**Hand-over note: foldable toy quadcopter drone with camera**

I visited a consumer brand that sells toys under its own name and has them made under contract. They want a small camera drone that a child can fold, put in a jacket pocket and fly in the garden. They plan 200,000 a year.

What they need:

- Folded, with propellers on: no more than 150 x 100 x 65 mm. That is the tray in their retail box.
- Open, with propellers turning: within 320 x 320 mm, to suit a living room.
- Ready to fly: no more than 120 g.
- The rating label is already drafted: 3.7 V, 13.3 W in hover, 0.12 h of hover per charge.
- It carries 5 g of clip-on decoration at the camera, and still climbs on the last of the charge.
- The camera tilts by hand from level to straight down and stays where it is put. Video goes to a phone over 2.4 GHz Wi-Fi.
- It flies with the brand's existing 2.4 GHz remote.
- The battery comes out without tools and charges from a 5 V USB micro-B cable, which they already stock. A spare carried in a pocket must not short on coins or keys.
- If hair or a finger stops a propeller, all motors cut out within half a second.
- Arms fold and open by hand, without tools or loose parts, and stay open in flight.
- It survives a 1 m fall onto a hard floor. Children will crash it daily.
- Dry, calm weather only.
- It has to pass EN 71-1 and EN 62115 for toys.

The remote is not part of this job. How the drone is built, from what and by whom is open.

## Design

Places are in mm: x to the right, y to the nose, z up from the floor.

## What hovering costs

**1. Rotors of 57 mm radius.** My mass target is 90 g, but the pieces add up to about 103 g, so I size for 103 g. Each rotor lifts 0.103 × 9.81 / 4 = 0.25 N. The ideal power for that over a 57 mm disc is about 0.8 W. A 40 mm rotor would need 57/40 = 1.4 times as much, and hover time is already tight. With rotor axes at (±86, 55) and (±83.5, -82), the open craft measures 286 x 251 mm. The front discs pass the shoulders with about 4 mm to spare.

**2. Geared motors.** I estimate 2.55 mN m at 5,700 rpm per rotor in hover. A 7 x 20 coreless motor gives 0.68 mN m per ampere. Driving the rotor directly it would need 3.75 A and turn 3.75² × 0.7 = 9.8 W into heat. Through 38:8 teeth, 4.75 to 1 at 80%, it needs 1.07 A, the motor's own friction included, and loses 0.8 W.

## Four arms in one pocket

**3. Two storeys.** The hinges on each side are 65 mm apart and the arms are 72 mm long, so folded arms overlap. Side by side, they would add a 19 mm pod to each side and take the width from 87 to about 125 mm. I put the front arms' tops at z 42.9 and the rear ones' at 17.5. The rear hubs then reach z 28.5, and the front arms' undersides are at 30.6. The price is an order of folding: blades back first, then the rear arms, then the front ones. Nothing enforces it, and a front leg folded too soon strikes the open rear arm, so the shell must be marked with the order.

**4. Motors lying down.** An upright 20 mm can under a rear arm's top at 17.5 would pass through the floor. Lying along the arm, it fits a beam 12.3 deep and drives the upright shaft through a pinion and a crown gear. Two slots in the arm's roof cool it.

**5. One bush sets the mesh.** A crown gear is sensitive to height. The upper bush alone locates the rotor, between the hub's stem above and a thrust washer below, with 0.12 of end float. Tooth engagement stays between 0.59 and 0.71. The lower bush only steadies the shaft. At the 5 mN m peak, the tooth force is 5 / 7.6 = 0.66 N. Whether PA6 and acetal teeth bear that for the toy's life is still to be worked out.

**6. Loose blades.** Each PP blade swings on a 2.5 mm post, so it folds, gives way to a finger and straightens as it spins. A 0.4 g blade pulls with about 7 N at full speed.

## A hinge that also closes the body

**7. Post, screw and click.** Each arm's eye turns on a 5 mm post. A 1.7 x 12 screw runs up through the post into the top shell, so four screws hold the arms and close the body. Spring fingers in the shell click behind a cam on the eye. They should let go at about 80 mN m, 1.1 N at the rotor, against 5 mN m of rotor reaction. The motor leads pass through the eye close to its axis, so folding asks for no extra length.

**8. Stops.** The pocket's edges stop the arms, except for an open rear arm, which leaves the body too near its hinge. There a square shoulder meets a block in the belly, on a lever of about 6.5 mm. A 5 N knock at the pod puts 5 × 72 / 6.5 = 55 N on it.

## The body, camera and battery

**9. Three layers.** Belly, frame and top shell stack vertically. Two shells alone would leave no floor between the battery and the Wi-Fi board under it. The frame and belly also split the camera's bearings, so the camera drops in with its knobs on. Two silicone pads hold the tilt.

**10. A battery drawer.** The module slides in from the tail under a deck that carries the flight board. Its latch drops into a window in the belly. The contacts lie in two separate slots, 1.6 mm deep over most of their height and about 0.9 at their lower edge, so a coin's edge cannot bridge them. A key's teeth might, so each battery, spares too, comes with a hinged carrying box. It measures 70 x 31 x 20 mm inside, for a module of 67.4 x 29 x 17.9. With 1 mm walls it is 22 mm thick, and stands in the 25 mm that the folded craft leaves in the retail tray. The module charges outside the drone, through a micro-B socket on its charging board. The socket is 7.5 x 2.45 mm, in an opening of 8.4 x 3.7 in the module's side. The 0.5 Ah cell can give 10 A; the craft takes 3.6 A in hover and 8.4 A at most.

**11. Electrics.** Each motor has its own switch and shunt. The firmware holds a motor to 2 A, the rating of its plug on 24 AWG wire, and stops all four after 0.2 s of a blocked rotor. The leads are thinner, 28 AWG, so how warm the plugs get at full throttle is to be tested.

## Making it, at 200,000 a year

- Shells, frame, deck, arms, covers, upper hubs, camera and battery case: injection-moulded ABS, with walls mostly 0.9 to 1.1 mm. They need draft and a clear pull.
- Nose grille: moulded PC, with sockets for two lamps.
- Power button in ABS, crown gears in PA6, pinions in acetal, blades and the battery's carrying box in PP: moulded too.
- Lower hubs: PA6 moulded over the shaft's head.
- Rotor shafts: stainless wire, cold-headed and knurled.
- Contacts: stamped, brass on the battery and phosphor bronze on the deck.
- Boards: etched FR4 with soldered parts.
- Bought: motors, bronze bushes, washers, cell, camera module, Wi-Fi board, lamps, power switch, aerial, USB socket, plugs, pads, foam and 34 thread-forming screws.

## Putting it together

1. Press the pinions on the motors. Screw each pair of hub plates together round its blades.
2. Press in the bushes and lay each motor in its arm. Put the propeller in from above, then the washer and gear from below. A forked feeler under the hub sets the end float. Screw on the cover.
3. Screw the contacts and flight board to the deck, and solder the battery leads.
4. Lay the Wi-Fi board and camera in the belly. Add the frame and deck, and drive four screws from below.
5. Set the arms on their posts, rear ones first. Fit the grille, press the leads into their forks and plug in.
6. Cement the power button into the top shell, and close the shell with the four hinge screws. Fill the battery's tray, weld on its lid and slide the module in.

For service, those four screws open the body. An arm then lifts off with its plug.

## Check against the brief

- **Folded size:** met with the blades laid back, about 125 x 87 x 55 mm of 150 x 100 x 65.
- **Open size:** met, 286 x 251 mm of 320 x 320.
- **Mass:** met by addition, about 103 g of 120, though above my 90 g target.
- **3.7 V, 13.3 W:** 3.6 A × 3.7 V = 13.3 W, but the current is an estimate with nothing in hand. Measure it before the label is printed.
- **0.12 h:** not shown. It uses 0.43 of 0.5 Ah, but a cell gives less at 7 C and with age. Hover must be timed; if it falls short, the cell must grow.
- **5 g and climbing at the end of charge:** to be tested, and the weakest point. I estimate full-throttle lift at 1.55 times the weight on a fresh cell and 1.3 at the end. The centre of mass lies about 4 mm forward, and the 5 g moves it to about 7 mm. The front rotors then have only some 13% in hand. The camera has no seat for the clip yet; it must be drawn.
- **Camera tilt:** range met, 0 to 90° between stops; holding friction to be tested.
- **Remote and video:** 2.4 GHz radios are fitted; pairing with the brand's remote and range to be tested.
- **Battery:** met for tool-free removal and coins. The micro-B socket is fitted; charging is to be tested. In its closed carrying box a spare is out of reach of keys; whether the box stays shut in a pocket is to be tested, with keys in it. The model does not have the box yet; it must be drawn, with its hinge and catch, before release. The box helps only a child who uses it: a key's teeth might reach into both slots of a bare battery, and a cell that gives 10 A could then burn a child. The instructions therefore send a battery straight from the drone into its box. The hazard stays open: the contacts need a shutter, or slots too narrow for a key.
- **Blocked propeller:** 0.2 s by firmware; to be tested.
- **Folding by hand, staying open:** no tools or loose parts; click force to be tested.
- **1 m fall:** to be tested, above all at the rear stops, which fail by my sum. The craft lands with 0.103 × 9.81 × 1 = 1.0 J. Even stopped over 10 mm, that is 100 N; square across a rear pod it puts up to 1,100 N on the stop, whose 6 mm² of ABS in contact yields at about 240 N. The stop first needs a larger face and a longer lever.
- **Dry, calm weather:** met; nothing is sealed.
- **EN 71-1 and EN 62115:** to be tested.
- **200,000 a year:** the processes suit it, but the rate isn't shown. With 1.6 million blades a year, mould cavities and assembly stations must be worked out.

design.py (build123d, millimetres) builds the pieces and their assembly, and ends with product, the parts list, where each made piece names the folder of its shop programs. Part 1 of 3:

FILE: design.py
"""Folding toy camera quadcopter. x to the craft's right, y to the nose, z up from the floor, origin under the power button."""
import functools
import math

from build123d import *


WALL, THIN_WALL, ARM_WALL, DRAFT, SHUT_DRAFT = 1.1, 1, 0.9, 1, 3
SIDES = (1, -1)

# Thread-forming screws: diameter, length
HINGE_SCREW, BODY_SCREW, EAR_SCREW, SMALL_SCREW = (1.7, 12), (1.7, 6), (1.4, 6), (1.4, 4)
BIG_PILOT, BIG_CLEAR, BIG_BOSS, BIG_RECESS = 1.35, 1.9, 3.8, 4
SMALL_PILOT, SMALL_CLEAR, SMALL_BOSS, SMALL_RECESS = 1.1, 1.6, 3.2, 2.8

# Arm hinges on the right side: place, top of the arm, heading when open, and the angle of the fold (anticlockwise from above)
FRONT_HINGE, FRONT_LEVEL, FRONT_HEADING, FRONT_FOLD = (22, 22), 42.9, 25.5, -111
REAR_HINGE, REAR_LEVEL, REAR_HEADING, REAR_FOLD = (22.6, -43.2), 17.5, -30.5, 118
POST_D, EYE_BORE, SLEEVE_D, EYE_D, EYE_RIM, EYE_PLAY = 5, 5.1, 7.2, 12, 1, 0.05  # the play is over and under the eye
HINGE_WEBS = ((-60, 5.4), (60, 5.4), (180, 3.5))  # degrees from the middle of the fold, and reach: the short one stands inside the leads' sweep
POCKET_FLOOR, POCKET_ROOF, POST_TOP = -9.2, -1.4, -0.6  # from the top of the arm
HINGE_SEAT, HINGE_RECESS = POCKET_FLOOR + 0.5, 3.5  # the screw's head lies sunk in the post's foot
# Click: a cam on the eye lifts a spring finger of the top shell by 0.7 with about 5 N. At both ends of the fold the finger stays 0.2 up the ramp,
# and presses the arm against its stop and its post. The ramps slide up to a friction of 0.8, and let go at about 80 mN m
CAM_D, CAM_TOP, CAM_LEAD_IN, CAM_MIDDLE, CAM_HALF, CLICK_RAMP = 13.7, -7.4, 2, 209, 31, 50
CLICK_FACE, CLICK_THICK, CLICK_TIP, CLICK_PRELOAD, CLICK_ROOTS = 6.15, 1.6, -8.8, 0.2, (49.4, 25.2)
# Open stop of a rear arm: the end of its side wall is a square shoulder, which meets a block behind the belly's wall. From the hinge, along and across the arm:
# the shoulder's foot; the block's far end and its back; and the bore in it that clears the cam
SHOULDER, STOP_END, STOP_BACK, STOP_BORE = (3.4, 5.9), -0.3, 8.5, CAM_D + 0.4
LEAD_SLIT, LEAD_GAP, LEADS_AT, CROSS_WEB = (152, 190), 158, 172, (8.5, -8.8)  # degrees round the eye; the web's place and lower edge
LEAD_NOTCH = (1.5, -6.6)  # in that web, across the arm and in height; it keeps the leads inside the shoulder
# Forks that hold a motor's two leads clear of the click finger and of the seam while the top shell goes on: place and the height of the leads
LEAD_D, FORK_SIZE, FORK_DEPTH = 0.8, (3.8, 1.1), 3
FRONT_FORKS, BELLY_FORK, DECK_FORK = ((17.8, 33, 42.6), (11, 33, 37.6)), (17.3, -50.2, 17.6), (11.7, -47, 27.1)
# Webs that tie the eye's sleeve to the beam: outline from the hinge, and lower edge
EYE_WEBS = ((((1.4, -3), (2.4, -4.9), (4, -3.9), (6.6, -2.1), (20, -2), (20, -1.6), (11, -0.8), (3.2, -0.8)), -8.8), (((2.8, 1.1), (9.5, 1.5), (9.5, 2.7), (2.2, 2.3)), -8.8),
            (((9, 1.5), (14, 1.8), (14, 2.8), (9, 2.6)), -6.6), (((-3.1, -1.3), (-5.1, -2.2), (-4.6, -3.1), (-2.6, -2.2)), -8.6))

# Arm, from the rotor axis (x outward) and its own top face
ARM_LENGTH, ARM_OFFSET, ARM_HALF, ARM_RIM, ARM_BOTTOM = 72, 2.3, 4.8, -11.3, -12.3
ROOT_TOP, ROOT_BOTTOM, TOP_STEP, BOTTOM_STEP, COVER_END = -1.7, POCKET_FLOOR + EYE_PLAY, (-52.3, -54), (-48, -52), -62
VENTS, VENT_LENGTH = (-15.9, -21.9), 3.8
POD_D, POD_TOP, RING_D, RING_TOP, POD_BOSS_D, POD_BOSS = 19, 1, (14.6, 16.8), 1.9, 5.2, (-0.9, 1.5)
INNER_BOSS_D = 6.4  # round the upper bush, under the roof
PEG_D, PEG_END, PEG_DRAFT = 4.6, -17, 7  # under the rotor's axis
BULGE_AT, BULGE_D, BULGE_TOP, GUARD_PIN_ANGLE, GUARD_PIN_TOP = 4.4, 15.4, -5, 37, -1.2
CATCH_HALF, CATCH_NOSE, CATCH_BOTTOM = 2.5, 12.5, -8
EAR_AT, EAR_D, EAR_SEAM, EAR_TOP, ROOT_SCREW_AT, ROOT_SEAM = (-10.8, 6.7), 4.7, -8, -2.8, -57, -6.7
OIL_HOLE_AT, OIL_HOLE_D, COVER_RECESS = -5.5, 1.4, 1.2
TIP_SCREW_AT, TIP_SEAM, SOCKET_FLOOR = 10.1, -10.2, -7  # a screw outside the leg holds the cover's tip
LEG_AT, LEG_ROOT, LEG_TIP = 4, (8.8, 7.4), (4.8, 5.2)

# Drive: coreless motor, pinion and crown gear
MOTOR_D, MOTOR_LENGTH, MOTOR_SHAFT, MOTOR_SHAFT_OUT, MOTOR_FACE, MOTOR_Z = 7, 20, 1, 4, -10.1, -5
CRADLES, MOTOR_PAD, MOTOR_PAD_AT = (-13.4, -18.9, -24.4), (5, 2.5, 3.5), -17  # the pad is drawn free, and is squeezed by a fifth
MODULE, PINION_TEETH, CROWN_TEETH, PINION_SHIFT, PINION_TIP_D, PINION_LENGTH, PINION_COLLAR, PINION_GAP = 0.4, 8, 38, 0.3, 4.1, 3.2, 0.8, 0.8
SHAFT_D, SHAFT_END_D, SHAFT_ENDS, SHAFT_CHAMFER, SHAFT_HEAD = 1.5, 1.2, (-11.6, 5.3), 0.2, (2.3, 0.6)
UPPER_BUSH, LOWER_BUSH, LOWER_BUSH_SEAT = (SHAFT_D, 3, 2.5, 4, 0.9), (SHAFT_END_D, 2.5, 2, 3.2, 0.5), -9.5  # bore, outside, length, and the flange's diameter and thickness
# The upper bush alone locates the rotor, between the hub's stem above and the gear's washer below; the lower bush stands clear of the gear.
# The gear is pressed on against a forked feeler under the hub's stem, which sets the end float within 0.02 whatever bush, washer and gear measure.
# The rotor is drawn in the middle of its end float: the teeth engage 0.59 sunk and 0.71 lifted, with a contact ratio of 1.05 at least
WASHER_D, WASHER_THICK, END_FLOAT = 4, 0.3, 0.12
CROWN_TIP, CROWN_ROOT, CROWN_BOTTOM, CROWN_HUB_D, CROWN_HUB = -6.4, -7.27, -8.3, 3.6, (-8.6, POD_BOSS[1] - UPPER_BUSH[2] - WASHER_THICK - END_FLOAT / 2)
CROWN_HOLES = (4.4, 3)  # place and diameter
CROWN_FLANKS = ((7.2, 0.33, 0.18), (8, 0.55, 0.16))  # radius, half thickness at the root and at the tip; the rim leaves room for the gate's scar
SHAFT_STEP, STEP_RELIEF = -5, 0.2  # the shaft's shoulder, and the room under it that lets the gear reach the feeler
KNURL_PRESS, BUSH_PRESS, PINION_PRESS, MOTOR_PRESS, PLUG_PRESS = 0.06, 0.05, 0.06, 0.04, 0.02

# Propeller
HUB_LENGTH, HUB_WIDTH, HUB_STEM_D, HUB_BOSS_D, HUB_STEM, HUB_PLATES, HUB_SEAM = 19.6, 7.6, 4.4, 4.2, POD_BOSS[1] + UPPER_BUSH[-1] + END_FLOAT / 2, ((6.6, 7.7), (9.8, 10.9)), 8.7
PIVOT_AT, PIVOT_D, PIVOT_BORE = 6, 2.5, 2.7
BLADE_Z, BLADE_ROOT_D, BLADE_ROOT_THICK, BLADE_NECK, BLADE_TIP = 8.75, 6, 1.8, (9.5, 4.6), 51
BLADE_PLAN = ((3.8, -3.8), (13, -7.5), (BLADE_TIP, -3.2), (BLADE_TIP, 3.2), (13, 5.2), (3.8, 2.7))  # leading edge at +y
# Along the blade: radius, pitch angle, height of the chord at y = 0, trailing and leading edge
BLADE_ROWS = ((2, 0, 0, -4, 3, 0, 1.2, 1.1), (6, 3, 0.05, -4.8, 3.4, 0.05, 1.2, 0.8), (10, 14, 0.05, -6.3, 4.4, 0.3, 1.1, 0.7),
              (15, 19.5, -0.1, -7.3, 5.1, 0.7, 1.05, 0.6), (34, 16.5, -0.65, -5.15, 4.1, 0.55, 1, 0.5), (53, 14, -1.6, -3, 3.1, 0.3, 0.85, 0.5))
# Along the chord from the round nose, and the share of the swell there; the tail ends in a land of 0.5
AEROFOIL = ((1.05, -0.2), (1, 0), (0.86, 0.6), (0.6, 0.92), (0.3, 1), (0.15, 0.85), (0.07, 0.5), (0.025, 0), (0, -0.55), (-0.01, -0.8))
BLADE_SWING = (-116, 126)  # back and forward, to the hub's boss
STOWED = (62, (110, -74))  # for folding: the hub from the arm, and the swing of its blades
PROPELLERS = {"front right": (-76, (28, -87)), "front left": (-12, (45, -27)), "rear right": (-86, (-93, -110)), "rear left": (6, (-25, -40))}

# Top shell. Back: y, half width, height. Cheek: y, crease (x, z), ridge (x, z), height at the outer edge
BACK_ROWS = ((-60, 16, 38.8), (-50, 16.9, 41.8), (-25, 18.6, 46.2), (0, 19.4, 49.9), (20, 19.6, 52), (42, 19.6, 53), (54, 19.6, 51.7), (64, 19.6, 48.4))
BACK_WAIST, BACK_CORNER, BACK_CROWN, BACK_DRAFT, TAIL_Y, TAIL_RADIUS = 24, 8.2, 80, 1.5, -57.7, 3
CHEEK_ROWS = ((-2, 16.4, 46.6, 23, 50.2, 47.6), (12, 14, 49.6, 22.5, 52.7, 49.2), (28, 12, 51.6, 21, 54.7, 50), (44, 11.2, 52.2, 19, 54.3, 48.8), (54, 11.2, 50.9, 16.5, 52.1, 44.5), (64, 11.2, 47.6, 14.5, 48.3, 41))
HEAD_PLAN = ((14, -2.8), (28, 10.4), (27.2, 32), (25.5, 47.6), (16.2, 60), (11, 61.6), (4, 62.3))
HIP_PLAN = ((14, -23), (28, -35), (26.3, -47.3), (13.6, -58.6))
HIP_PEAK, HIP_SLOPE = (27.8, -35, 24.3), (0.35, -0.1, 1)
FRONT_SEAM, REAR_SEAM = FRONT_LEVEL + POCKET_ROOF, REAR_LEVEL + POCKET_ROOF
SKIRT_Y = -22
TOP_SEAM = ((-70, REAR_SEAM), (SKIRT_Y, REAR_SEAM), (-21, 27.3), (1.5, FRONT_SEAM), (48.4, FRONT_SEAM), (49.4, 44.4), (70, 49.6))
EYE_PANEL = ((12.7, 53.4), (13.3, 45), (15.3, 38), (18.2, 32.2), (23.6, 30.6), (25.3, 33.4), (24.9, 39.5), (23.8, 45), (19, 50))
EYE_CREASE, EYE_RISE, EYE_SLOPE = ((24, 32, 53.8), (15, 52, 52.5)), 0.55, 6  # the panel stands proud, and falls away to both sides of a crease
GROOVE, GROOVE_DEPTH, NOSE_GROOVE_Y = 0.6, 0.3, 44.2
PANEL_HALF, PANEL_ENDS, PANEL_CORNER, PANEL_NOSE, PANEL_DEPTH = 10, (-50.8, 19.2), 7, (3.9, 10.5), 0.15  # its nose: half width and length
BUTTON_D, BUTTON_NECK, BUTTON_GAP, BUTTON_TOP, BUTTON_SLOPE = 8.4, (3.2, -6), 0.3, 49.7, 0.13
BUTTON_STEM_D, BUTTON_ANCHOR, BUTTON_SEAT, BUTTON_PEG_D = 2, (0, -16), 45.9, 1.6
BUTTON_PLAY, BUTTON_SWING = 0.5, 2.8  # above the switch; degrees until the switch bottoms

# Frame. Levels of the tub: height, half outline
BELLY_SEAM, FLOOR_TOP, FLOOR_END, FLOOR_HALF = 13.4, 14.4, -53.8, 14
TUB = ((BELLY_SEAM, ((18.6, -26), (18.6, SKIRT_Y), (16.3, -16.5), (16.3, 28.5), (14, 30.5))),
       (27, ((18.8, -26), (18.8, SKIRT_Y), (18.6, -16.5), (18.6, 30.5), (16.3, 32.5))),
       (FRONT_SEAM, ((19.1, -26), (19.1, SKIRT_Y), (18.9, -16.5), (18.9, 30.8), (16.6, 32.8))))
CHIN_Z, CHIN_FROM, CHIN_SLOPE = 31.8, 34, 0.24
HINGE_PAD = (13, 31)  # the shoulder's floor is thick only between these y
# Windows that save weight, as half width and the y of both ends; the camera's ribbon loops up through the foremost
FLOOR_WINDOWS, DECK_WINDOWS = ((11, -50.5, -36.5), (11, -32, -11), (11, -8, 21), (8.5, 15, 28)), ((9.5, -49, -24), (11.3, -36, 3))
CHIN_WINDOW = (8, 34, 46)  # above the camera, where it lets air in
DECK_ARCHES = ((-48, -33), (-25, 3.5))
BODY_SCREWS = ((11.9, 25.6), (15.3, -29))
DECK_PINS, DECK_PIN_D = ((12.9, 21), (-15.3, -25)), 1.5  # they place the deck on the floor before its screws go in

# Belly
BAY = ((5.2, ((15, -13.5), (15, 28), (13, 29.7))), (BELLY_SEAM, ((16.3, -17), (16.3, 28.5), (14, 30.5))))
BELLY_Z, BELLY_END, THIN_FLOOR = 6.9, -56.3, (13, -25, -12)  # half width and the y of both ends of the thinner floor
FOOT_X, FOOT_ROOT, FOOT_TIP = 12, (2.4, -52.2, -44), (2, -51.3, -47)  # thickness, from y, to y
BELLY_VENTS = (9, 3.6, (17, 2.2), 5)  # number, pitch, size and the y of the middle one
WIFI_SIZE, WIFI_AT, RIBBON_SOCKET, WIFI_LEAD_AT = (20, 30, 0.8), (0, 2.5, 7.4), (0, 12), (7.6, 12)

# Nose grille and lamps
GRILLE_LEAN, GRILLE_INSET, GRILLE_WALL, GRILLE_END, GRILLE_HALF = 20, 0.3, 1.4, 47.1, 23.4
GRILLE_MESH, MESH_FOOT = (3.4, 2.2, 0.35), 41.5  # pitch, diamond, depth
LAMP_AT, LAMP_D = (19.6, 47.2, 40.8), 3
# The grille's tongues, one in a slot of the chin and one behind the top shell's lip: half width, thickness, the y of their front faces, and the z of root and tip
TONGUE_HALF, TONGUE_THICK, FOOT_TONGUE, TOP_TONGUE = 3.5, 1.1, (57.3, 38.6, 37.4), (60.9, 47.2, 48.1)

# Camera
CAMERA_AT, CAMERA_SIZE, CAMERA_BACK, CAMERA_FRONT, BEZEL_THICK = (0, 42, 18.5), (17, 11), 5.5, 8.8, 1.3
CAMERA_PIN_D, CHEEK_X, CHEEK_THICK, KNOB_X, KNOB_D = 3, 9.9, 1.5, (11.3, 12.7), 9.8
CHEEK_DRAFT, FRICTION_PAD, FRICTION_PAD_Z = 0.55, (1, 4, 2.5), 21.5
CHEEK_TOP = CHIN_Z + (CAMERA_AT[1] + 7 - CHIN_FROM) * CHIN_SLOPE + 0.4
BEZEL_WINDOW, LENS_D, SENSOR_SIZE, SENSOR_SEAT = (12, 6.4), 4.4, 8, 1
RIBBON_WIDTH, RIBBON_SLOT = 9.5, (-3.8, -2.6)  # flat cable of 18 ways at 0.5 pitch
RIBBON_HALF = RIBBON_WIDTH / 2 + 0.4

# Battery module and its deck
BATTERY_HALF, BATTERY_Z, BATTERY_FRONT, LID_THICK = 12.6, (14.6, 24.8), 8, 1
BATTERY_NOSE, CONTACT_SLOT, MOUTH_RAMP, SCOOP_Y = 1.8, 6, (2, 0.5), -47.8  # ribs ahead of the contacts; length and rise of the tunnel's lead-in; the finger's scoop
SLOT_FLARE = (1, 0.4)  # length and width, on each side, of the lead-in that takes a spring contact into its slot
WELD_RIDGE = (0.5, 0.3)  # foot and height
CAP_HALF, CAP_BOTTOM, CAP_INNER, CAP_FACE, TAB_HALF = 14.5, 13.3, -54.2, (-55.4, -57.6), 8.4
LATCH_HALF, LATCH_Z, LATCH_TIP, LATCH_HOOK, LATCH_CATCH = 7, (8.5, 9.8), -34, -39, 0.9
LATCH_LIFT, LATCH_STOP, LATCH_WINDOW = 5, 12.2, 12.5  # degrees that free it, height of the rib that stops it, room for the finger
CELL_SIZE, CELL_Y, TAPE_SIZE = (20, 40, 7), -34.2, (16, 26, 0.3)
# The charging board fills its bay, so that the tray's walls take the USB plug's push and pull; the contacts soldered into it stand clear in their notches
CHARGER_SIZE, CHARGER_CORNER, CHARGER_AT, USB_Y, CELL_PADS = (22.9, 14.1), 1, (0, -0.2, 17.1), -2.2, (2, -4.2)
CHARGER_RIB_Y, CHARGER_LEAD_IN = CHARGER_AT[1] - CHARGER_SIZE[1] / 2 - 0.1, (0.7, 0.2)  # the rib behind it; depth and width of the chamfer round its bay
CHARGE_LAMP_AT = (-1.9, 3.7)  # on the charging board
USB_SIZE, USB_MOUTH = (5, 7.5, 2.45), BATTERY_HALF - 0.2  # the mouth stands just inside the tray's side
CONTACT_X, CONTACT_WIDTH, CONTACT_THICK, CONTACT_NOTCH = 5, 5, 0.2, 5.6
DECK_HALF, DECK_Z, DECK_ENDS, TERMINAL_Y = 12.85, (25, 26), (-52, 12.5), 15.6

# Flight board
BOARD_SIZE, BOARD_MIDDLE, BOARD_CORNER, BOARD_THICK, BOARD_AT, BOARD_HOLES = (29, 53), (0, 1.5), 2, 0.8, (0, -16, 29.5), (23.6, 44.6)
SWITCH_AT, SWITCH_HEIGHT, SWITCH_TRAVEL, SWITCH_LEGS = (0, 18), 9.5, 0.25, (6.5, 4.5)  # on the board
MOTOR_SOCKET_AT, SOCKET_PITCH = (10.8, 15.6), 2  # JST PH, on the board
BAROMETER_AT, AERIAL_PAD = (-4, -20), (5.5, -22.6)  # on the board
POWER_PADS = (10, 25.9)  # on the board
LAMP_SOCKET, WIFI_SOCKET, SMALL_PITCH = ((-3.8, 24), 4), ((4.2, 24), 3), 1.25  # Molex PicoBlade: place on the board, and pins
POWER_HOLE, WIRE_HOLE, SWITCH_HOLE, SOCKET_HOLE, SMALL_HOLE = 1.3, 0.7, 1.1, 0.75, 0.5


def tan(angle):
    return math.tan(math.radians(angle))


def polar(radius, angle, about=(0, 0)):
    return about[0] + radius * math.cos(math.radians(angle)), about[1] + radius * math.sin(math.radians(angle))


def paired(half):
    """A whole outline from its right half."""
    return [*half, *((-x, y) for x, y in reversed(half))]


def oblong(x0, x1, y0, y1):
    return [(x0, y0), (x1, y0), (x1, y1), (x0, y1)]


def inset(outline, by):
    """The outline with every side moved inward."""
    corners = [complex(*p) for p in outline]
    turn = math.copysign(1, sum((a.conjugate() * b).imag for a, b in zip(corners, corners[1:] + corners[:1])))
    moved = []
    for a, b, c in zip(corners[-1:] + corners, corners, corners[1:] + corners[:1]):
        u, v = (b - a) / abs(b - a), (c - b) / abs(c - b)
        p = b + turn * 1j * by * (u + v) / (1 + (u.conjugate() * v).real)
        moved.append((p.real, p.imag))
    return moved


def faceted(*levels):
    """A solid with flat facets through (height, outline) levels."""
    rings = [[Vector(x, y, z) for x, y in outline] for z, outline in levels]
    facets = [rings[0], rings[-1]]
    for low, high in zip(rings, rings[1:]):
        for a, b, c, d in zip(low, low[1:] + low[:1], high[1:] + high[:1], high):
            if abs((b - a).cross(d - a).normalized().dot(c - a)) < 1e-7:
                facets.append([a, b, c, d])
            else:
                facets += [[a, b, c], [a, c, d]] if a.X + b.X > 0 else [[a, b, d], [b, c, d]]
    return Solid(Shell([Face(Wire.make_polygon(f)) for f in facets])).fix()


def prism(outline, z0, z1, draft=DRAFT):
    """The outline at z0, narrowing by its draft toward z1."""
    return faceted((z0, outline), (z1, inset(outline, abs(z1 - z0) * tan(draft))))


def post(at, z0, z1, d, draft=DRAFT / 2):
    """A round boss or hole, d across at z0 and narrowing toward z1."""
    plane, height = Plane((*at, z0), z_dir=(0, 0, z1 - z0)), abs(z1 - z0)
    return Solid.make_cone(d / 2, d / 2 - height * tan(draft), height, plane) if draft else Solid.make_cylinder(d / 2, height, plane)


def across(profile, half=60, plane=Plane.YZ):
    """A side profile drawn out to both sides."""
    return Solid.extrude(Face(Wire.make_polygon([plane.offset(-half).from_local_coords(p) for p in profile])), plane.z_dir * 2 * half)


def sector(at, section, start, end):
    """A (radius, z) section swung about an upright axis between two headings."""
    return Solid.revolve(Face(Wire.make_polygon([(*polar(r, min(start, end), at), z) for r, z in section])), abs(end - start), Axis((*at, 0), (0, 0, 1)))


def under(point, normal):
    """All that lies under a sloping plane."""
    return Solid.make_box(300, 300, 100, Plane(point, z_dir=normal)).moved(Location(Plane(point, z_dir=normal).from_local_coords((-150, -150, -100)) - Vector(point)))


def both(*shapes):
    """Right-hand features and their mirror images."""
    return [*shapes, *(s.mirror(Plane.YZ) for s in shapes)]


# ---------------------------------------------------------------- Body
HINGES = ((FRONT_HINGE, FRONT_LEVEL, FRONT_HEADING, FRONT_FOLD), (REAR_HINGE, REAR_LEVEL, REAR_HEADING, REAR_FOLD))


def below_seam(lift=0.0):
    return across([(-70, -30), *((y, z + lift) for y, z in TOP_SEAM), (70, -30)])


@functools.cache
def back(depth=0.0):
    """The long back of the top shell, or what lies that deep under its skin."""
    sections = []
    for y, half, top in BACK_ROWS:
        radius, centre = BACK_CROWN - BACK_CORNER, top - BACK_CROWN
        x = half - BACK_CORNER - (top - BACK_CORNER - BACK_WAIST) * tan(BACK_DRAFT)
        corner, slope = (x, centre + math.sqrt(radius**2 - x**2)), math.degrees(math.acos(x / radius))
        side, middle, crown = (polar(BACK_CORNER - depth, a, corner) for a in (BACK_DRAFT, (BACK_DRAFT + slope) / 2, slope))
        foot = (side[0] + (side[1] - 8 + depth) * tan(BACK_DRAFT), 8 - depth)
        right, left = ([Vector(s * px, y, pz) for px, pz in (foot, side, middle, crown)] for s in SIDES)
        sections.append(Wire([Edge.make_line(*right[:2]), Edge.make_three_point_arc(*right[1:]), Edge.make_three_point_arc(right[3], (0, y, top - depth), left[3]),
                              Edge.make_three_point_arc(*left[:0:-1]), Edge.make_line(left[1], left[0]), Edge.make_line(left[0], right[0])]))
    return Solid.make_loft(sections)


@functools.cache
def cheek(depth=0.0):
    """The right cheek, before its sides are cut."""
    sections = []
    for y, crease_x, crease_z, ridge_x, ridge_z, edge_z in CHEEK_ROWS:
        edge_x = HEAD_PLAN[1][0]
        flank = [(ridge_x - t * (ridge_x - crease_x), ridge_z - t**1.5 * (ridge_z - crease_z)) for t in (1.6, 1, 0.5)]
        brow = [(ridge_x + t * (edge_x - ridge_x), ridge_z - t**2.2 * (ridge_z - edge_z)) for t in (0, 0.4, 0.8, 1.15)]
        top = [Vector(x, y, z - 1.15 * depth) for x, z in flank + brow]
        feet = [Vector(p.X, y, 34 - depth) for p in (top[-1], top[0])]
        sections.append(Wire([Edge.make_spline(top, parameters=[0, 1.2, 2.2, 3.2, 4, 4.8, 5.5]), *Wire.make_polygon([top[-1], *feet, top[0]], close=False).edges()]))
    return Solid.make_loft(sections)


@functools.cache
def top_skin(depth=0.0):
    """The top shell as one solid, or the room that deep inside it."""
    head = faceted(*((z, inset(paired(HEAD_PLAN), depth + (z - FRONT_SEAM) * tan(BACK_DRAFT))) for z in (30, 60)))
    hips = faceted(*((z, inset(paired(HIP_PLAN), depth + (z - REAR_SEAM) * tan(BACK_DRAFT))) for z in (10, 40)))
    with BuildPart() as skin:
        add(back(depth))
        split(bisect_by=Plane((0, TAIL_Y + depth, BACK_WAIST), z_dir=(0, 1, -tan(2 * DRAFT))))
        fillet(skin.faces().sort_by(Axis.Y)[0].edges().sort_by(Axis.Z)[1:], TAIL_RADIUS - depth)
        add(Solid.make_box(80, 40, 70, Plane((-40, 40, 0))) - head, mode=Mode.SUBTRACT)
        add(both(cheek(depth) & head))
        add(both(hips & under(Vector(HIP_PEAK) - Vector(HIP_SLOPE).normalized() * depth, HIP_SLOPE) & Solid.make_box(20, 60, 60, Plane((14.8 - depth, -70, 0)))))
    return skin.part


def tail_notch():
    """The opening for the battery's cap."""
    return prism(oblong(-CAP_HALF - 0.15, CAP_HALF + 0.15, -61, CAP_INNER + 1), BATTERY_Z[1] + 0.2, CAP_BOTTOM, -2.2 * DRAFT)


def keyhole(grow=0.0):
    """The power button's outline, drawn upward through the back."""
    width, neck = BUTTON_NECK
    with BuildSketch(Plane.XY.offset(44)) as outline:
        Circle(BUTTON_D / 2 + grow)
        Rectangle(width + 2 * grow, grow - neck, align=(Align.CENTER, Align.MAX))
    return Solid.extrude(outline.sketch.face(), (0, 0, 10))


def back_panel():
    (tail, nose), (half, length) = PANEL_ENDS, PANEL_NOSE
    with BuildSketch(Plane.XY.offset(36)) as panel:
        with BuildLine():
            side = FilletPolyline((0, tail), (PANEL_HALF, tail), (PANEL_HALF, nose - length), radius=PANEL_CORNER)
            TangentArc(side @ 1, (half, nose), tangent=(0, 1))
            Line((half, nose), (0, nose))
            mirror(about=Plane.YZ)
        make_face()
    return Solid.extrude(panel.sketch.face(), (0, 0, 20)) - back(PANEL_DEPTH)


def eye_panel():
    start, end = (Vector(p) for p in EYE_CREASE)
    with BuildSketch(Plane.XY.offset(46)) as outline:
        with BuildLine():
            Spline(*EYE_PANEL, EYE_PANEL[0])
        make_face()
    panel = Solid.extrude(outline.sketch.face(), (0, 0, 12))
    for s in SIDES:
        panel &= cheek().rotate(Axis(start, end - start), s * EYE_SLOPE).moved(Pos(0, 0, EYE_RISE))
    return panel - cheek(WALL / 2)


def eye_groove():
    with BuildSketch(Plane.XY.offset(46)) as ring:
        for by, mode in ((-GROOVE / 2, Mode.ADD), (GROOVE / 2, Mode.SUBTRACT)):
            line = inset(EYE_PANEL, by)
            with BuildLine():
                Spline(*line, line[0])
            make_face(mode=mode)
    return Solid.extrude(ring.sketch.face(), (0, 0, 12)) - cheek(GROOVE_DEPTH)


def between_ramps(half, lean, z0, z1, draft):
    """All between two ramps of the click, so many degrees to each side of +x. They part outward (lean 1) or close (-1)."""
    foot, heading = polar(CLICK_FACE, half), half + lean * (90 - CLICK_RAMP)
    edge = [polar(length, heading, foot) for length in (-2, 8)]
    return prism([*edge, *((x, -y) for x, y in reversed(edge))], z0, z1, draft)


def click_finger(at, level, heading, fold):
    """A curved spring finger that hangs beside the eye. It is a little wider than the fold leaves room for beside the cam, and is drawn free."""
    tip, top = level + CLICK_TIP, 58
    grow, half = (top - tip) * tan(DRAFT / 2), abs(fold) / 2 - CAM_HALF + math.degrees(CLICK_PRELOAD / tan(CLICK_RAMP) / CLICK_FACE)
    section = [(CLICK_FACE + 0.3, tip), (CLICK_FACE + CLICK_THICK, tip), (CLICK_FACE + CLICK_THICK + grow, top), (CLICK_FACE - grow, top), (CLICK_FACE, tip + 0.4)]
    finger = sector((0, 0), section, -2 * half, 2 * half) & between_ramps(half, 1, tip, top, -DRAFT / 2)
    return finger.moved(Location(at, heading - math.copysign(CAM_MIDDLE - abs(fold) / 2, fold)))


def lead_fork(place, foot):
    """A slotted rib, across x, that two leads are pushed into side by side."""
    (x, y, z), (width, thick) = place, FORK_SIZE
    rib = prism(oblong(x - width / 2, x + width / 2, y - thick / 2, y + thick / 2), z + FORK_DEPTH - 0.6, foot, -DRAFT / 2)
    return rib - prism(oblong(x - LEAD_D, x + LEAD_D, y - 1, y + 1), z - 0.6, z + FORK_DEPTH, -DRAFT / 2)


def make_top_shell():
    inside = []
    for at, level, heading, fold in HINGES:
        inside += [post(at, level + POST_TOP, 58, BIG_BOSS, -DRAFT / 2), click_finger(at, level, heading, fold)]
        eye_top = level + ROOT_TOP + EYE_PLAY
        for turn, reach in HINGE_WEBS:  # three webs centre the post and bear on the eye, so that the arm rocks by 0.6 degrees at most
            web = prism(oblong(1, reach, -WALL / 2, WALL / 2), eye_top, 58, -DRAFT / 2)
            inside.append(web.moved(Location(at, heading + fold / 2 + turn)) - post(at, level + POST_TOP, eye_top, POST_D + 0.05, -2 * DRAFT))
    with BuildPart() as shell:
        add(top_skin())
        add(top_skin(WALL), mode=Mode.SUBTRACT)
        add([below_seam(), tail_notch()], mode=Mode.SUBTRACT)
        # Sunk panel on the back, teardrop panels on the cheeks and the line between them
        add(back_panel(), mode=Mode.SUBTRACT)
        add(both(eye_panel()))
        add(both(eye_groove()), mode=Mode.SUBTRACT)
        line = prism(oblong(-EYE_PANEL[1][0] - 0.1, EYE_PANEL[1][0] + 0.1, NOSE_GROOVE_Y - GROOVE / 2, NOSE_GROOVE_Y + GROOVE / 2), 48, 58, 0)
        add(line.cut(back(GROOVE_DEPTH + 0.05), *both(cheek(GROOVE_DEPTH + 0.05))), mode=Mode.SUBTRACT)
        # Opening for the power button, and the peg that holds its tail
        add(keyhole(BUTTON_GAP), mode=Mode.SUBTRACT)
        add([post(BUTTON_ANCHOR, BUTTON_SEAT, 50, 3.4, 0) & back(WALL / 2), post(BUTTON_ANCHOR, BUTTON_SEAT, BUTTON_SEAT - 2, BUTTON_PEG_D, 0)])
        # Hinge bosses and click fingers
        for feature in inside:
            add(both(feature & top_skin(WALL / 2)))
        for at, level, *_ in HINGES:
            add(both(post(at, level + POST_TOP, 58, BIG_PILOT + 0.1) & top_skin(WALL)), mode=Mode.SUBTRACT)
    return shell.part


def button_slab(top, bottom):
    """What lies between two depths under the back's slope at the button."""
    return across([(y, BUTTON_TOP - depth + y * BUTTON_SLOPE) for y, depth in ((-20, top), (-20, bottom), (10, bottom), (10, top))])


def make_power_button():
    """A disc flush with the back, on a springy tail; its stem reaches down to the switch."""
    (width, neck), (_, anchor) = BUTTON_NECK, BUTTON_ANCHOR
    level = BUTTON_TOP + neck * BUTTON_SLOPE - WALL - 0.1
    with BuildPart() as button:
        add(keyhole() & button_slab(0, WALL))
        # Raised ring and bar for the fingertip
        relief = [sector((0, 0), oblong(2.2, 2.8, 44, 54), 125, 415), prism(oblong(-0.3, 0.3, -0.2, 3.2), 44, 54, 0)]
        add([shape & button_slab(-0.2, 0.1) for shape in relief])
        add(across([(anchor + 1.5, BUTTON_SEAT), (anchor + 1.5, BUTTON_SEAT - 1), (anchor + 2.5, BUTTON_SEAT - 1), (neck + 1.4, level - 0.9), (neck + 1.5, level + 0.8),
                    (neck + 0.1, level + 0.6), (neck + 0.1, level - 0.1), (anchor + 2.5, BUTTON_SEAT)], width / 2 - 0.05))
        add(post(BUTTON_ANCHOR, BUTTON_SEAT, BUTTON_SEAT - 1.6, 4.2, 0))
        add(post(BUTTON_ANCHOR, BUTTON_SEAT, BUTTON_SEAT - 1.6, BUTTON_PEG_D + 0.1, 0), mode=Mode.SUBTRACT)
        add(post((0, BOARD_AT[1] + SWITCH_AT[1]), BOARD_AT[2] + BOARD_THICK + SWITCH_HEIGHT + BUTTON_PLAY, BUTTON_TOP - 0.4, BUTTON_STEM_D, -DRAFT / 2))
    return button.part


def pocket(at, level, heading, fold):
    """The room that an arm sweeps; its edges are the hard stops, but for a rear arm's open one."""
    way, half = math.copysign(90, fold), ARM_HALF - (ROOT_BOTTOM - ARM_RIM) * tan(DRAFT)
    opened, folded = polar(half + ARM_OFFSET, heading - way, at), polar(half - ARM_OFFSET, heading + fold + way, at)
    outline = [opened, polar(25, heading, opened), polar(40, heading + fold / 2, at), polar(25, heading + fold, folded), folded]
    return [prism(outline, level + POCKET_FLOOR, level + 1, -2.2 * DRAFT), post(at, level + POCKET_FLOOR, level + 1, CAM_D + 0.6, -SHUT_DRAFT)]


def hinge_post(at, level, *_):
    pin = post(at, level + POCKET_FLOOR - 0.5, level + POST_TOP, POST_D + 0.1)
    return pin.chamfer(0.3, None, pin.edges().group_by(Axis.Z)[-1])


def chin(lift=0.0):
    """All under the sloping underside of the nose."""
    return under((0, CHIN_FROM, CHIN_Z + lift), (0, -CHIN_SLOPE, 1))


def nose_outline(depth, z0, z1):
    """The nose under the top shell's lip: its corners stand behind the frame's walls, and its front leans back toward the chin."""
    (x0, y0), (x1, y1) = HEAD_PLAN[3:5]
    wedge = paired((HEAD_PLAN[2], (x0, y0), (2 * x1 - x0, 2 * y1 - y0)))
    corners = faceted(*((z, inset(wedge, WALL + 0.35 + depth + (FRONT_SEAM - z) * tan(2 * DRAFT))) for z in (z0, z1)))
    front = faceted(*((z, inset(paired(((45, 20), (45, 51.1), *HEAD_PLAN[5:])), GRILLE_INSET + depth + (47 - z) * tan(GRILLE_LEAN))) for z in (z0, z1)))
    return corners & front


def tub(depth=0.0):
    levels = [(z, inset(paired(half), depth)) for z, half in TUB]
    if depth:
        levels = [(BELLY_SEAM + depth, levels[0][1]), levels[1], (FRONT_SEAM + 1, levels[2][1])]
    return faceted(*levels)


def head(depth=0.0):
    """The frame's front shoulders and chin, or the room inside them."""
    floor = CHIN_Z + depth / WALL * (FRONT_LEVEL + POCKET_FLOOR - CHIN_Z)
    return prism(inset(paired(HEAD_PLAN), depth), FRONT_SEAM + depth / 10, floor, 2 * DRAFT) - chin(depth)


def grille_opening():
    return across([(TOP_SEAM[4][0] - 0.1, FRONT_SEAM + 1), (TOP_SEAM[5][0], 30), (90, 30), (90, FRONT_SEAM + 1)]) - chin(WALL)


def hinge_holes(hinge):
    at, level, *_ = hinge
    seat = level + HINGE_SEAT
    return both(post(at, seat, level + POST_TOP, BIG_CLEAR + 0.2), post(at, seat, seat - 3, HINGE_RECESS, -DRAFT / 2))


def camera_cheek(profile, z0, z1):
    """A plate beside the camera, thinning from z0 to z1."""
    return across(profile) & prism(oblong(CHEEK_X - CHEEK_THICK / 2, CHEEK_X + CHEEK_THICK / 2, 20, 60), z0, z1, CHEEK_DRAFT)


def camera_bearing():
    return Solid.make_cylinder(CAMERA_PIN_D / 2 + 0.08, 30, Plane(Vector(CAMERA_AT) - Vector(15, 0, 0), z_dir=(1, 0, 0)))


def tongue_slot():
    y, root, tip = FOOT_TONGUE
    return prism(oblong(-TONGUE_HALF - 0.1, TONGUE_HALF + 0.1, y - TONGUE_THICK - 0.08, y + 0.08), tip - 0.6, root + 0.5, -SHUT_DRAFT)


def make_frame():
    _, pivot_y, pivot_z = CAMERA_AT
    with BuildPart() as frame:
        add(tub())
        add(head())
        add([tub(THIN_WALL), head(WALL)], mode=Mode.SUBTRACT)
        relief = prism(inset(paired(HEAD_PLAN), WALL + 0.4), FRONT_LEVEL + POCKET_FLOOR + 0.1, CHIN_Z + WALL, 2 * DRAFT)
        add(relief.cut(chin(WALL), across(oblong(*HINGE_PAD, 20, 50))), mode=Mode.SUBTRACT)
        add(below_seam(), mode=Mode.INTERSECT)
        add(across(oblong(-30, SKIRT_Y, 0, 20)), mode=Mode.SUBTRACT)
        add([grille_opening(), across(oblong(TOP_SEAM[5][0], 70, 20, 50)) - nose_outline(0, 30, 45)], mode=Mode.SUBTRACT)
        # Battery floor out to the tail
        with BuildSketch(Plane.XY.offset(BELLY_SEAM)):
            with Locations((0, SKIRT_Y + 1)):
                Rectangle(2 * FLOOR_HALF, SKIRT_Y + 1 - FLOOR_END, align=(Align.CENTER, Align.MAX))
            with Locations(*paired(BODY_SCREWS[1:])):
                Circle(BIG_BOSS / 2 + 0.1)
            x, y = BODY_SCREWS[1]
            Polygon(*paired([(x + BIG_BOSS / 2, y), (x + BIG_BOSS / 2 + 0.3, SKIRT_Y + 1)]), align=None)
        extrude(amount=FLOOR_TOP - BELLY_SEAM)
        run, rise = MOUTH_RAMP
        add(across([(FLOOR_END, FLOOR_TOP - rise), (FLOOR_END + run, FLOOR_TOP), (FLOOR_END, FLOOR_TOP)]), mode=Mode.SUBTRACT)
        # Front hinges
        add(both(*pocket(*HINGES[0])), mode=Mode.SUBTRACT)
        add(both(hinge_post(*HINGES[0]), *(lead_fork(place, CHIN_Z + 0.5) for place in FRONT_FORKS)))
        add(hinge_holes(HINGES[0]), mode=Mode.SUBTRACT)
        # Upper halves of the camera's cheeks
        profile = [(30.7, pivot_z + 0.05), (pivot_y + 4, pivot_z + 0.05), (pivot_y + 7, pivot_z + 5.5), (pivot_y + 7.3, CHEEK_TOP), (CHIN_FROM, CHIN_Z + 0.5), (32.1, CHIN_Z + 0.5)]
        add(both(camera_cheek(profile, CHEEK_TOP, pivot_z)))
        add(prism(oblong(-CHEEK_X, CHEEK_X, pivot_y + 5.7, pivot_y + 6.85), CHEEK_TOP - 0.1, pivot_z + CAMERA_SIZE[1] / 2 - 0.05, DRAFT / 2))  # stops the camera when level
        add(camera_bearing(), mode=Mode.SUBTRACT)
        # Tabs that back the grille and line up the top shell, and lips that enter the belly
        tab = prism(oblong(21.8, 25, GRILLE_END - 1.6, GRILLE_END - 0.05), 33, FRONT_SEAM + 1.1, DRAFT / 2) - chin(0.5)
        add(both(tab - prism(oblong(24.3, 26, 40, 50), FRONT_SEAM - 0.1, FRONT_SEAM + 2, -2 * DRAFT)))
        add(both(*(prism(oblong(14, 15, y, y + 6), BELLY_SEAM + 0.5, BELLY_SEAM - 1.2) for y in (-12, 12))))
        with BuildSketch(Plane.XY.offset(BELLY_SEAM)):
            with Locations(*paired(BODY_SCREWS)):
                Circle(BIG_CLEAR / 2)
            with Locations(*DECK_PINS):
                Circle(DECK_PIN_D / 2 + 0.06)
            for half, y0, y1 in FLOOR_WINDOWS:
                with Locations((0, (y0 + y1) / 2)):
                    RectangleRounded(2 * half, y1 - y0, 3)
        extrude(amount=FLOOR_TOP - BELLY_SEAM, mode=Mode.SUBTRACT)
        half, *span = CHIN_WINDOW
        add([tongue_slot(), prism(oblong(-half, half, *span), CHIN_Z - 0.5, FRONT_SEAM, -SHUT_DRAFT)], mode=Mode.SUBTRACT)
        # Rib that keeps the battery's latch from being bent too far
        add(prism(oblong(-FLOOR_HALF + 3, FLOOR_HALF - 3, LATCH_TIP - 1.5, LATCH_TIP - 0.5), BELLY_SEAM, LATCH_STOP))
    return frame.part


def belly_skin(depth=0.0):
    """The belly as one solid, or the room inside it."""
    tray = ((15.6, -13), (18.9, SKIRT_Y), (18.9, -27.2), *HIP_PLAN[1:3], (16.2, BELLY_END))
    rear = faceted(*((z, inset(paired(tray), depth + (REAR_SEAM - z) * tan(DRAFT))) for z in (BELLY_Z + depth * 1.4 / WALL, REAR_SEAM + depth)))
    (low, bottom), (high, top) = BAY
    bay = faceted((low + depth, inset(paired(bottom), depth - depth / 6)), (high + depth, inset(paired(top), depth - depth / 6)))
    return rear + bay + prism(oblong(-13, 13, -20, -10), BELLY_SEAM, REAR_LEVEL + POCKET_FLOOR)


def over_belly():
    """All above the belly's rim, which rises again at the camera's cheeks."""
    _, y, z = CAMERA_AT
    return across([(-90, REAR_SEAM), (SKIRT_Y - 0.15, REAR_SEAM), (SKIRT_Y, BELLY_SEAM), (31, BELLY_SEAM), (y - 5, z - 0.05), (90, z - 0.05), (90, 60), (-90, 60)])


def belly_notches():
    """For the battery's cap, for its tab and the fingertip that draws it, and for the camera's ribbon."""
    return [prism(oblong(-CAP_HALF - 0.1, CAP_HALF + 0.1, -70, CAP_INNER + 1), CAP_BOTTOM - 0.2, 20, -SHUT_DRAFT),
            prism(oblong(-TAB_HALF - 0.1, TAB_HALF + 0.1, -69, CAP_INNER + 1), BELLY_Z, 20, -2.2 * DRAFT), post((0, SCOOP_Y - TAB_HALF), BELLY_Z, 20, 2 * TAB_HALF, -2.2 * DRAFT),
            prism(oblong(-RIBBON_HALF, RIBBON_HALF, 27, 32), BELLY_SEAM - 1.6, 20, -SHUT_DRAFT)]


def screw_wells():
    wells = [(post(at, bottom, BELLY_SEAM - WALL, BIG_RECESS + 0.3, DRAFT), post(at, bottom, BELLY_SEAM, BIG_CLEAR, 0)) for at, bottom in zip(BODY_SCREWS, (BAY[0][0], BELLY_Z))]
    return both(*wells[0], *wells[1])


def stop_block(at, level, heading, _):
    """It meets the shoulder of the open rear arm, and ties the end of the belly's wall to the floor and the lead fork."""
    floor, top = level + POCKET_FLOOR - 0.5, level + ROOT_TOP
    face = SHOULDER[0] + (ROOT_BOTTOM - ARM_RIM) * tan(DRAFT)
    block = prism(oblong(STOP_END, face, -STOP_BACK, -POST_D), floor, top, DRAFT / 2).moved(Location(at, heading))
    return (block & belly_skin()) - post(at, floor, top, STOP_BORE, -DRAFT / 2)

def make_belly():
    _, pivot_y, pivot_z = CAMERA_AT
    count, pitch, vent, vents_y = BELLY_VENTS
    with BuildPart() as belly:
        add(belly_skin())
        add(belly_skin(WALL), mode=Mode.SUBTRACT)
        add([over_belly(), *belly_notches()], mode=Mode.SUBTRACT)
        half, *span = THIN_FLOOR
        add(prism(oblong(-half, half, *span), BELLY_Z + WALL, BELLY_SEAM, -DRAFT), mode=Mode.SUBTRACT)
        # Window for the battery's latch
        add(prism(oblong(-LATCH_HALF - 1, LATCH_HALF + 1, LATCH_HOOK - 0.02, LATCH_HOOK + LATCH_WINDOW), 5, 9, 0), mode=Mode.SUBTRACT)
        # Rear hinges, with posts
        add(both(*pocket(*HINGES[1])), mode=Mode.SUBTRACT)
        add(both(hinge_post(*HINGES[1]), stop_block(*HINGES[1]), lead_fork(BELLY_FORK, REAR_LEVEL + POCKET_FLOOR - 0.5)))
        add(hinge_holes(HINGES[1]), mode=Mode.SUBTRACT)
        # Feet
        add(both(faceted(*((z, oblong(FOOT_X - thick / 2, FOOT_X + thick / 2, *span)) for z, (thick, *span) in ((0, FOOT_TIP), (BELLY_Z + 0.1, FOOT_ROOT))))))
        # Lower halves of the camera's cheeks
        profile = [(29.2, 9), (pivot_y - 4, pivot_z - 4.5), (pivot_y + 3, pivot_z - 4.5), (pivot_y + 4, pivot_z - 0.05), (pivot_y - 5, pivot_z - 0.05), (31, BELLY_SEAM), (29.8, BELLY_SEAM)]
        add(both(camera_cheek(profile, pivot_z, 8)))
        add(camera_bearing(), mode=Mode.SUBTRACT)
        stop = pivot_y - CAMERA_SIZE[1] / 2 + 0.05  # two ribs stop the camera when it looks straight down
        add(both(across([(29.4, 8), (stop - 0.1, 10.4), (stop, 11.6), (stop, BELLY_SEAM), (30, BELLY_SEAM)]) & prism(oblong(RIBBON_HALF + 0.3, RIBBON_HALF + 1.5, 20, 60), BELLY_SEAM, 7)))
        # Screw wells
        for at, bottom in zip(BODY_SCREWS, (BAY[0][0], BELLY_Z)):
            add(both(post(at, bottom + 0.5, BELLY_SEAM, BIG_RECESS + 2.3, DRAFT)))
        add(screw_wells(), mode=Mode.SUBTRACT)
        # Seats and cooling slots for the Wi-Fi board
        width, length, _ = WIFI_SIZE
        y0, y1 = WIFI_AT[1] - length / 2, WIFI_AT[1] + length / 2
        add(both(*(prism(oblong(x0, width / 2 + 1.2, y - 2, y + 2), BAY[0][0] + 1, top) for y in (y0 + 4, y1 - 4) for x0, top in ((width / 2 - 1.2, WIFI_AT[2]), (width / 2 + 0.15, WIFI_AT[2] + 1.2)))))
        with BuildSketch(Plane.XY.offset(BAY[0][0])):
            with Locations((0, vents_y)), GridLocations(0, pitch, 1, count):
                SlotOverall(*vent)
        extrude(amount=WALL, mode=Mode.SUBTRACT)
    return belly.part


ALONG_Y = Plane((0, 0, 0), x_dir=(1, 0, 0), z_dir=(0, -1, 0))  # outlines in x and z, heights toward the tail


def over_grille():
    (y0, z0), (y1, z1) = TOP_SEAM[-2:]
    return across([(30, z0 - 0.4), (y0, z0 - 0.05), (y1, z1 - 0.05), (y1, 60), (30, 60)])


def before_top_tongue(deeper=0.0):
    """The steel that reaches the upper tongue from the front."""
    y, root, tip = TOP_TONGUE
    return ALONG_Y.location * prism(oblong(-TONGUE_HALF - 0.1, TONGUE_HALF + 0.1, root, tip + 3), deeper - y, -80, -SHUT_DRAFT)


def make_nose_grille():
    pitch, diamond, depth = GRILLE_MESH
    lamp_x, lamp_y, lamp_z = LAMP_AT
    with BuildPart() as grille:
        add(nose_outline(0, 30, 52) - nose_outline(GRILLE_WALL, 29, 53))
        add([over_grille(), chin(WALL), across(oblong(20, GRILLE_END, 20, 60))], mode=Mode.SUBTRACT)
        add(prism(oblong(-GRILLE_HALF, GRILLE_HALF, 20, 70), 20, 60, 0), mode=Mode.INTERSECT)  # flat ends leave room for the gate's scar
        # Tongues
        y, root, tip = FOOT_TONGUE
        tongue = across([(y, tip + 0.3), (y - 0.3, tip), (y - TONGUE_THICK, tip), (y - TONGUE_THICK, root + 1), (y + 1.2, root + 1.2), (y + 1, tip + 0.3)], TONGUE_HALF)
        add(tongue - (chin(WALL) & across(oblong(y, 70, 20, 60))))
        y, root, tip = TOP_TONGUE
        add(across([(y, root - 1.5), (y, tip - 0.3), (y - 0.3, tip), (y - TONGUE_THICK, tip), (y - TONGUE_THICK, root - 1.5)], TONGUE_HALF))
        add(before_top_tongue(), mode=Mode.SUBTRACT)
        # Lamp sockets, along the mould's pull
        add(both(ALONG_Y.location * post((lamp_x, lamp_z), -lamp_y - 1, -60, LAMP_D + 2.1, -DRAFT / 2) & nose_outline(GRILLE_WALL / 2, 29, 53)))
        add(both(ALONG_Y.location * post((lamp_x, lamp_z), -lamp_y - 1, -60, LAMP_D + 0.15, DRAFT / 2)), mode=Mode.SUBTRACT)
        # Diamond mesh
        with BuildSketch(ALONG_Y.offset(-66)):
            with Locations(*[(pitch * (column + row % 2 / 2), MESH_FOOT + row * pitch / 2) for row in range(3) for column in range(-4 - row % 2, 5)]):
                RegularPolygon(diamond / 2 + 0.2, 4)
        add(extrude(amount=18, mode=Mode.PRIVATE) - nose_outline(depth, 29, 53), mode=Mode.SUBTRACT)
    return grille.part


def tunnel():
    return prism(oblong(-DECK_HALF - 0.1, DECK_HALF + 0.1, DECK_ENDS[0] - 0.2, DECK_ENDS[1]), FLOOR_TOP, DECK_Z[0], DRAFT / 2)


def tunnel_mouth():
    """Ramps on its walls and roof."""
    (run, rise), rear = MOUTH_RAMP, DECK_ENDS[0]
    levels = ((rear + 2 * run, -rise), (rear, rise))
    return ALONG_Y.location * faceted(*((-y, [(s * (DECK_HALF + more + lean), z) for s, lean, z in ((-1, 0.1, FLOOR_TOP), (1, 0.1, FLOOR_TOP), (1, 0, DECK_Z[0] + more), (-1, 0, DECK_Z[0] + more))]) for y, more in levels))


def tunnel_openings():
    """Arches in its walls and one across its end, which let air to the cell."""
    half = BODY_SCREWS[0][0] - 1.2
    arches = [prism(oblong(DECK_HALF - 1, DECK_HALF + 2, *span), FLOOR_TOP - 1, DECK_Z[0] - 2.5, SHUT_DRAFT) for span in DECK_ARCHES]
    return [prism(oblong(-half, half, DECK_ENDS[1] - 1, TERMINAL_Y + 3), FLOOR_TOP - 1, DECK_Z[0] - 3.5, SHUT_DRAFT), *both(*arches)]


def make_battery_deck():
    # Roof and walls of the battery's tunnel, which carry the contacts and the flight board
    (rear, front), (ceiling, top) = DECK_ENDS, DECK_Z
    half = DECK_HALF + THIN_WALL
    standoffs = [(x * BOARD_HOLES[0] / 2, BOARD_AT[1] + y * BOARD_HOLES[1] / 2) for x in SIDES for y in SIDES]
    with BuildPart() as deck:
        add(prism(oblong(-half - 0.1, half + 0.1, rear, front + THIN_WALL), FLOOR_TOP, top, DRAFT / 2))
        run, rise = MOUTH_RAMP
        add(prism(oblong(-half - 0.1 - rise, half + 0.1 + rise, rear, rear + run), FLOOR_TOP, top + rise, DRAFT / 2))  # collar round the mouth's ramps
        add(both(*(post(at, FLOOR_TOP, FLOOR_TOP + 5.5, BIG_BOSS) for at in BODY_SCREWS)))
        x, y = BODY_SCREWS[0]
        add(both(across([(front + 0.5, FLOOR_TOP), (y, FLOOR_TOP), (y, FLOOR_TOP + 3), (front + 0.5, top - 4)]) & prism(oblong(x - 0.6, x + 0.6, 0, 40), FLOOR_TOP, top, DRAFT / 2)))
        add(both(post((CONTACT_X, TERMINAL_Y), FLOOR_TOP, top, SMALL_BOSS + 0.4), prism(oblong(CONTACT_X - 0.8, CONTACT_X + 0.8, front + 0.5, TERMINAL_Y), FLOOR_TOP, top, DRAFT / 2)))
        for at in DECK_PINS:
            pin = post(at, FLOOR_TOP, BELLY_SEAM - 0.4, DECK_PIN_D, 0)
            add([post(at, FLOOR_TOP, FLOOR_TOP + 1.2, DECK_PIN_D + 1.5), pin.chamfer(0.35, None, pin.edges().group_by(Axis.Z)[0])])
        add(both(lead_fork(DECK_FORK, top - 0.5)))
        add([tunnel(), tunnel_mouth(), *tunnel_openings()], mode=Mode.SUBTRACT)
        add(both(*(post(at, FLOOR_TOP, FLOOR_TOP + 0.4, BIG_PILOT + 0.6, 40) for at in BODY_SCREWS)), mode=Mode.SUBTRACT)
        add([post(at, top - 0.5, BOARD_AT[2], SMALL_BOSS + 0.2) for at in standoffs])
        add([post(at, BOARD_AT[2], top - 0.25, SMALL_PILOT + 0.05) for at in standoffs], mode=Mode.SUBTRACT)
        add(both(*(post(at, FLOOR_TOP, FLOOR_TOP + 4.5, BIG_PILOT + 0.05) for at in BODY_SCREWS), post((CONTACT_X, TERMINAL_Y), top, FLOOR_TOP, SMALL_PILOT + 0.05)), mode=Mode.SUBTRACT)
        with BuildSketch(Plane.XY.offset(ceiling)):
            with Locations((CONTACT_X, front - 2.6), (-CONTACT_X, front - 2.6)):
                Rectangle(CONTACT_WIDTH + 0.4, 4.6)  # the contacts reach down through these
            for half, y0, y1 in DECK_WINDOWS:
                with Locations((0, (y0 + y1) / 2)):
                    RectangleRounded(2 * half, y1 - y0, 3)
        extrude(amount=THIN_WALL, mode=Mode.SUBTRACT)
    return deck.part


# ---------------------------------------------------------------- Arms
EYE = (-ARM_LENGTH, -ARM_OFFSET)
ARM_SEAM = ((-110, ROOT_BOTTOM), (COVER_END - 0.3, ROOT_BOTTOM), (COVER_END - 0.1, ROOT_BOTTOM + WALL), (BOTTOM_STEP[1] + 0.4, ROOT_BOTTOM + WALL), (BOTTOM_STEP[0] + 0.4, ARM_RIM), (40, ARM_RIM))


def along(profile):
    """A profile in x and z, drawn across the arm."""
    return across(profile, 40, Plane.XZ)


def below_arm():
    return along([(-110, -60), *ARM_SEAM, (40, -60)])


def arm_skin(depth=0.0):
    """Beam with eye, and pod, as two solids, or the rooms inside them."""
    top = along([(-90, -20), (-90, ROOT_TOP - depth), (TOP_STEP[1] + depth / 2, ROOT_TOP - depth), (TOP_STEP[0] + depth / 2, -depth), (0, -depth), (0, -20)])
    rim, shoulder, foot = depth * EYE_RIM / ARM_WALL, EYE[0] + SHOULDER[0], EYE[1] + SHOULDER[1]
    plan = [(-5, -ARM_HALF), (-5, ARM_HALF), (shoulder, ARM_HALF), (shoulder, foot), (EYE[0] - 1.2, 3.4), (EYE[0], -6), (EYE[0] + 4, -6.7), (EYE[0] + 7, -ARM_HALF)]
    beam = faceted(*((z, inset(plan, depth + (z - ARM_RIM) * tan(DRAFT))) for z in (ARM_RIM - 1, 1))) & top
    eye = post(EYE, ROOT_BOTTOM - 1, ROOT_TOP - depth, EYE_D - 2 * rim, DRAFT / 2)
    return beam + eye, post((0, 0), ARM_RIM - depth, POD_TOP - depth, POD_D - 2 * depth, DRAFT)


def motor_seat(d, x0, x1):
    """A round-topped slot about the motor's axis, open downward."""
    with BuildPart() as seat:
        with BuildSketch(Plane.YZ.offset(x0)):
            with Locations((0, MOTOR_Z)):
                Circle(d / 2)
            Polygon((-d / 2, MOTOR_Z), (-d / 2 - 0.15, ARM_BOTTOM), (d / 2 + 0.15, ARM_BOTTOM), (d / 2, MOTOR_Z), align=None)
        extrude(amount=x1 - x0)
    return seat.part


def crush_bore(d, z0, z1):
    """Six flats that a smooth shaft or bush crushes; the plastic flows into the round reliefs between them, so the hub is hardly stretched."""
    with BuildSketch(Plane.XY.offset(z0)) as bore:
        RegularPolygon(d / 2, 6, major_radius=False)
        fillet(bore.vertices(), d / 4)
    return Solid.extrude(bore.sketch.face(), (0, 0, z1 - z0))


def wall_notches():
    """Where the cover's ears and the lug at its tip enter the arm's wall."""
    x, y = EAR_AT
    ears = [prism(oblong(x - 1.75, x + 1.75, s * 3, s * (y + 1.9)), ARM_RIM - 1, EAR_SEAM, 2.2 * DRAFT) for s in SIDES]
    return [*ears, prism(oblong(POD_D / 2 - 2, CATCH_NOSE + 10, -CATCH_HALF - 0.25, CATCH_HALF + 0.25), ARM_RIM - 1, TIP_SEAM, 2.2 * DRAFT)]


def lead_gap():
    """A gap in the eye's rim, so that a motor's leads are laid in from the side with their plug on."""
    lean = (ROOT_TOP - ROOT_BOTTOM) * tan(SHUT_DRAFT)
    gap = faceted((ROOT_BOTTOM, oblong(EYE_D / 2 - 1.6, EYE_D / 2 + 0.7, -0.5 - lean, 0.5 + lean)), (ROOT_TOP, oblong(EYE_D / 2 - 1.5, EYE_D / 2 + 0.25, -0.5, 0.5)))
    return gap.moved(Location(EYE, LEAD_GAP))


def click_cam():
    """Its top is a cone, which leads the finger down over it at any angle of the arm."""
    inner, top = EYE_D / 2 - 0.5, CAM_TOP + CAM_LEAD_IN
    ring = sector((0, 0), [(inner, ROOT_BOTTOM), (CAM_D / 2, ROOT_BOTTOM), (CAM_D / 2 - 0.02, CAM_TOP), (inner, top)], -2 * CAM_HALF, 2 * CAM_HALF)
    return (ring & between_ramps(CAM_HALF, -1, ROOT_BOTTOM, top, DRAFT / 2)).moved(Location(EYE, CAM_MIDDLE))


def cover_pilots():
    return [*(post((EAR_AT[0], s * EAR_AT[1]), EAR_SEAM, EAR_SEAM + 3.8, SMALL_PILOT, 0) for s in SIDES), post((TIP_SCREW_AT, 0), TIP_SEAM, SOCKET_FLOOR, SMALL_PILOT, 0)]
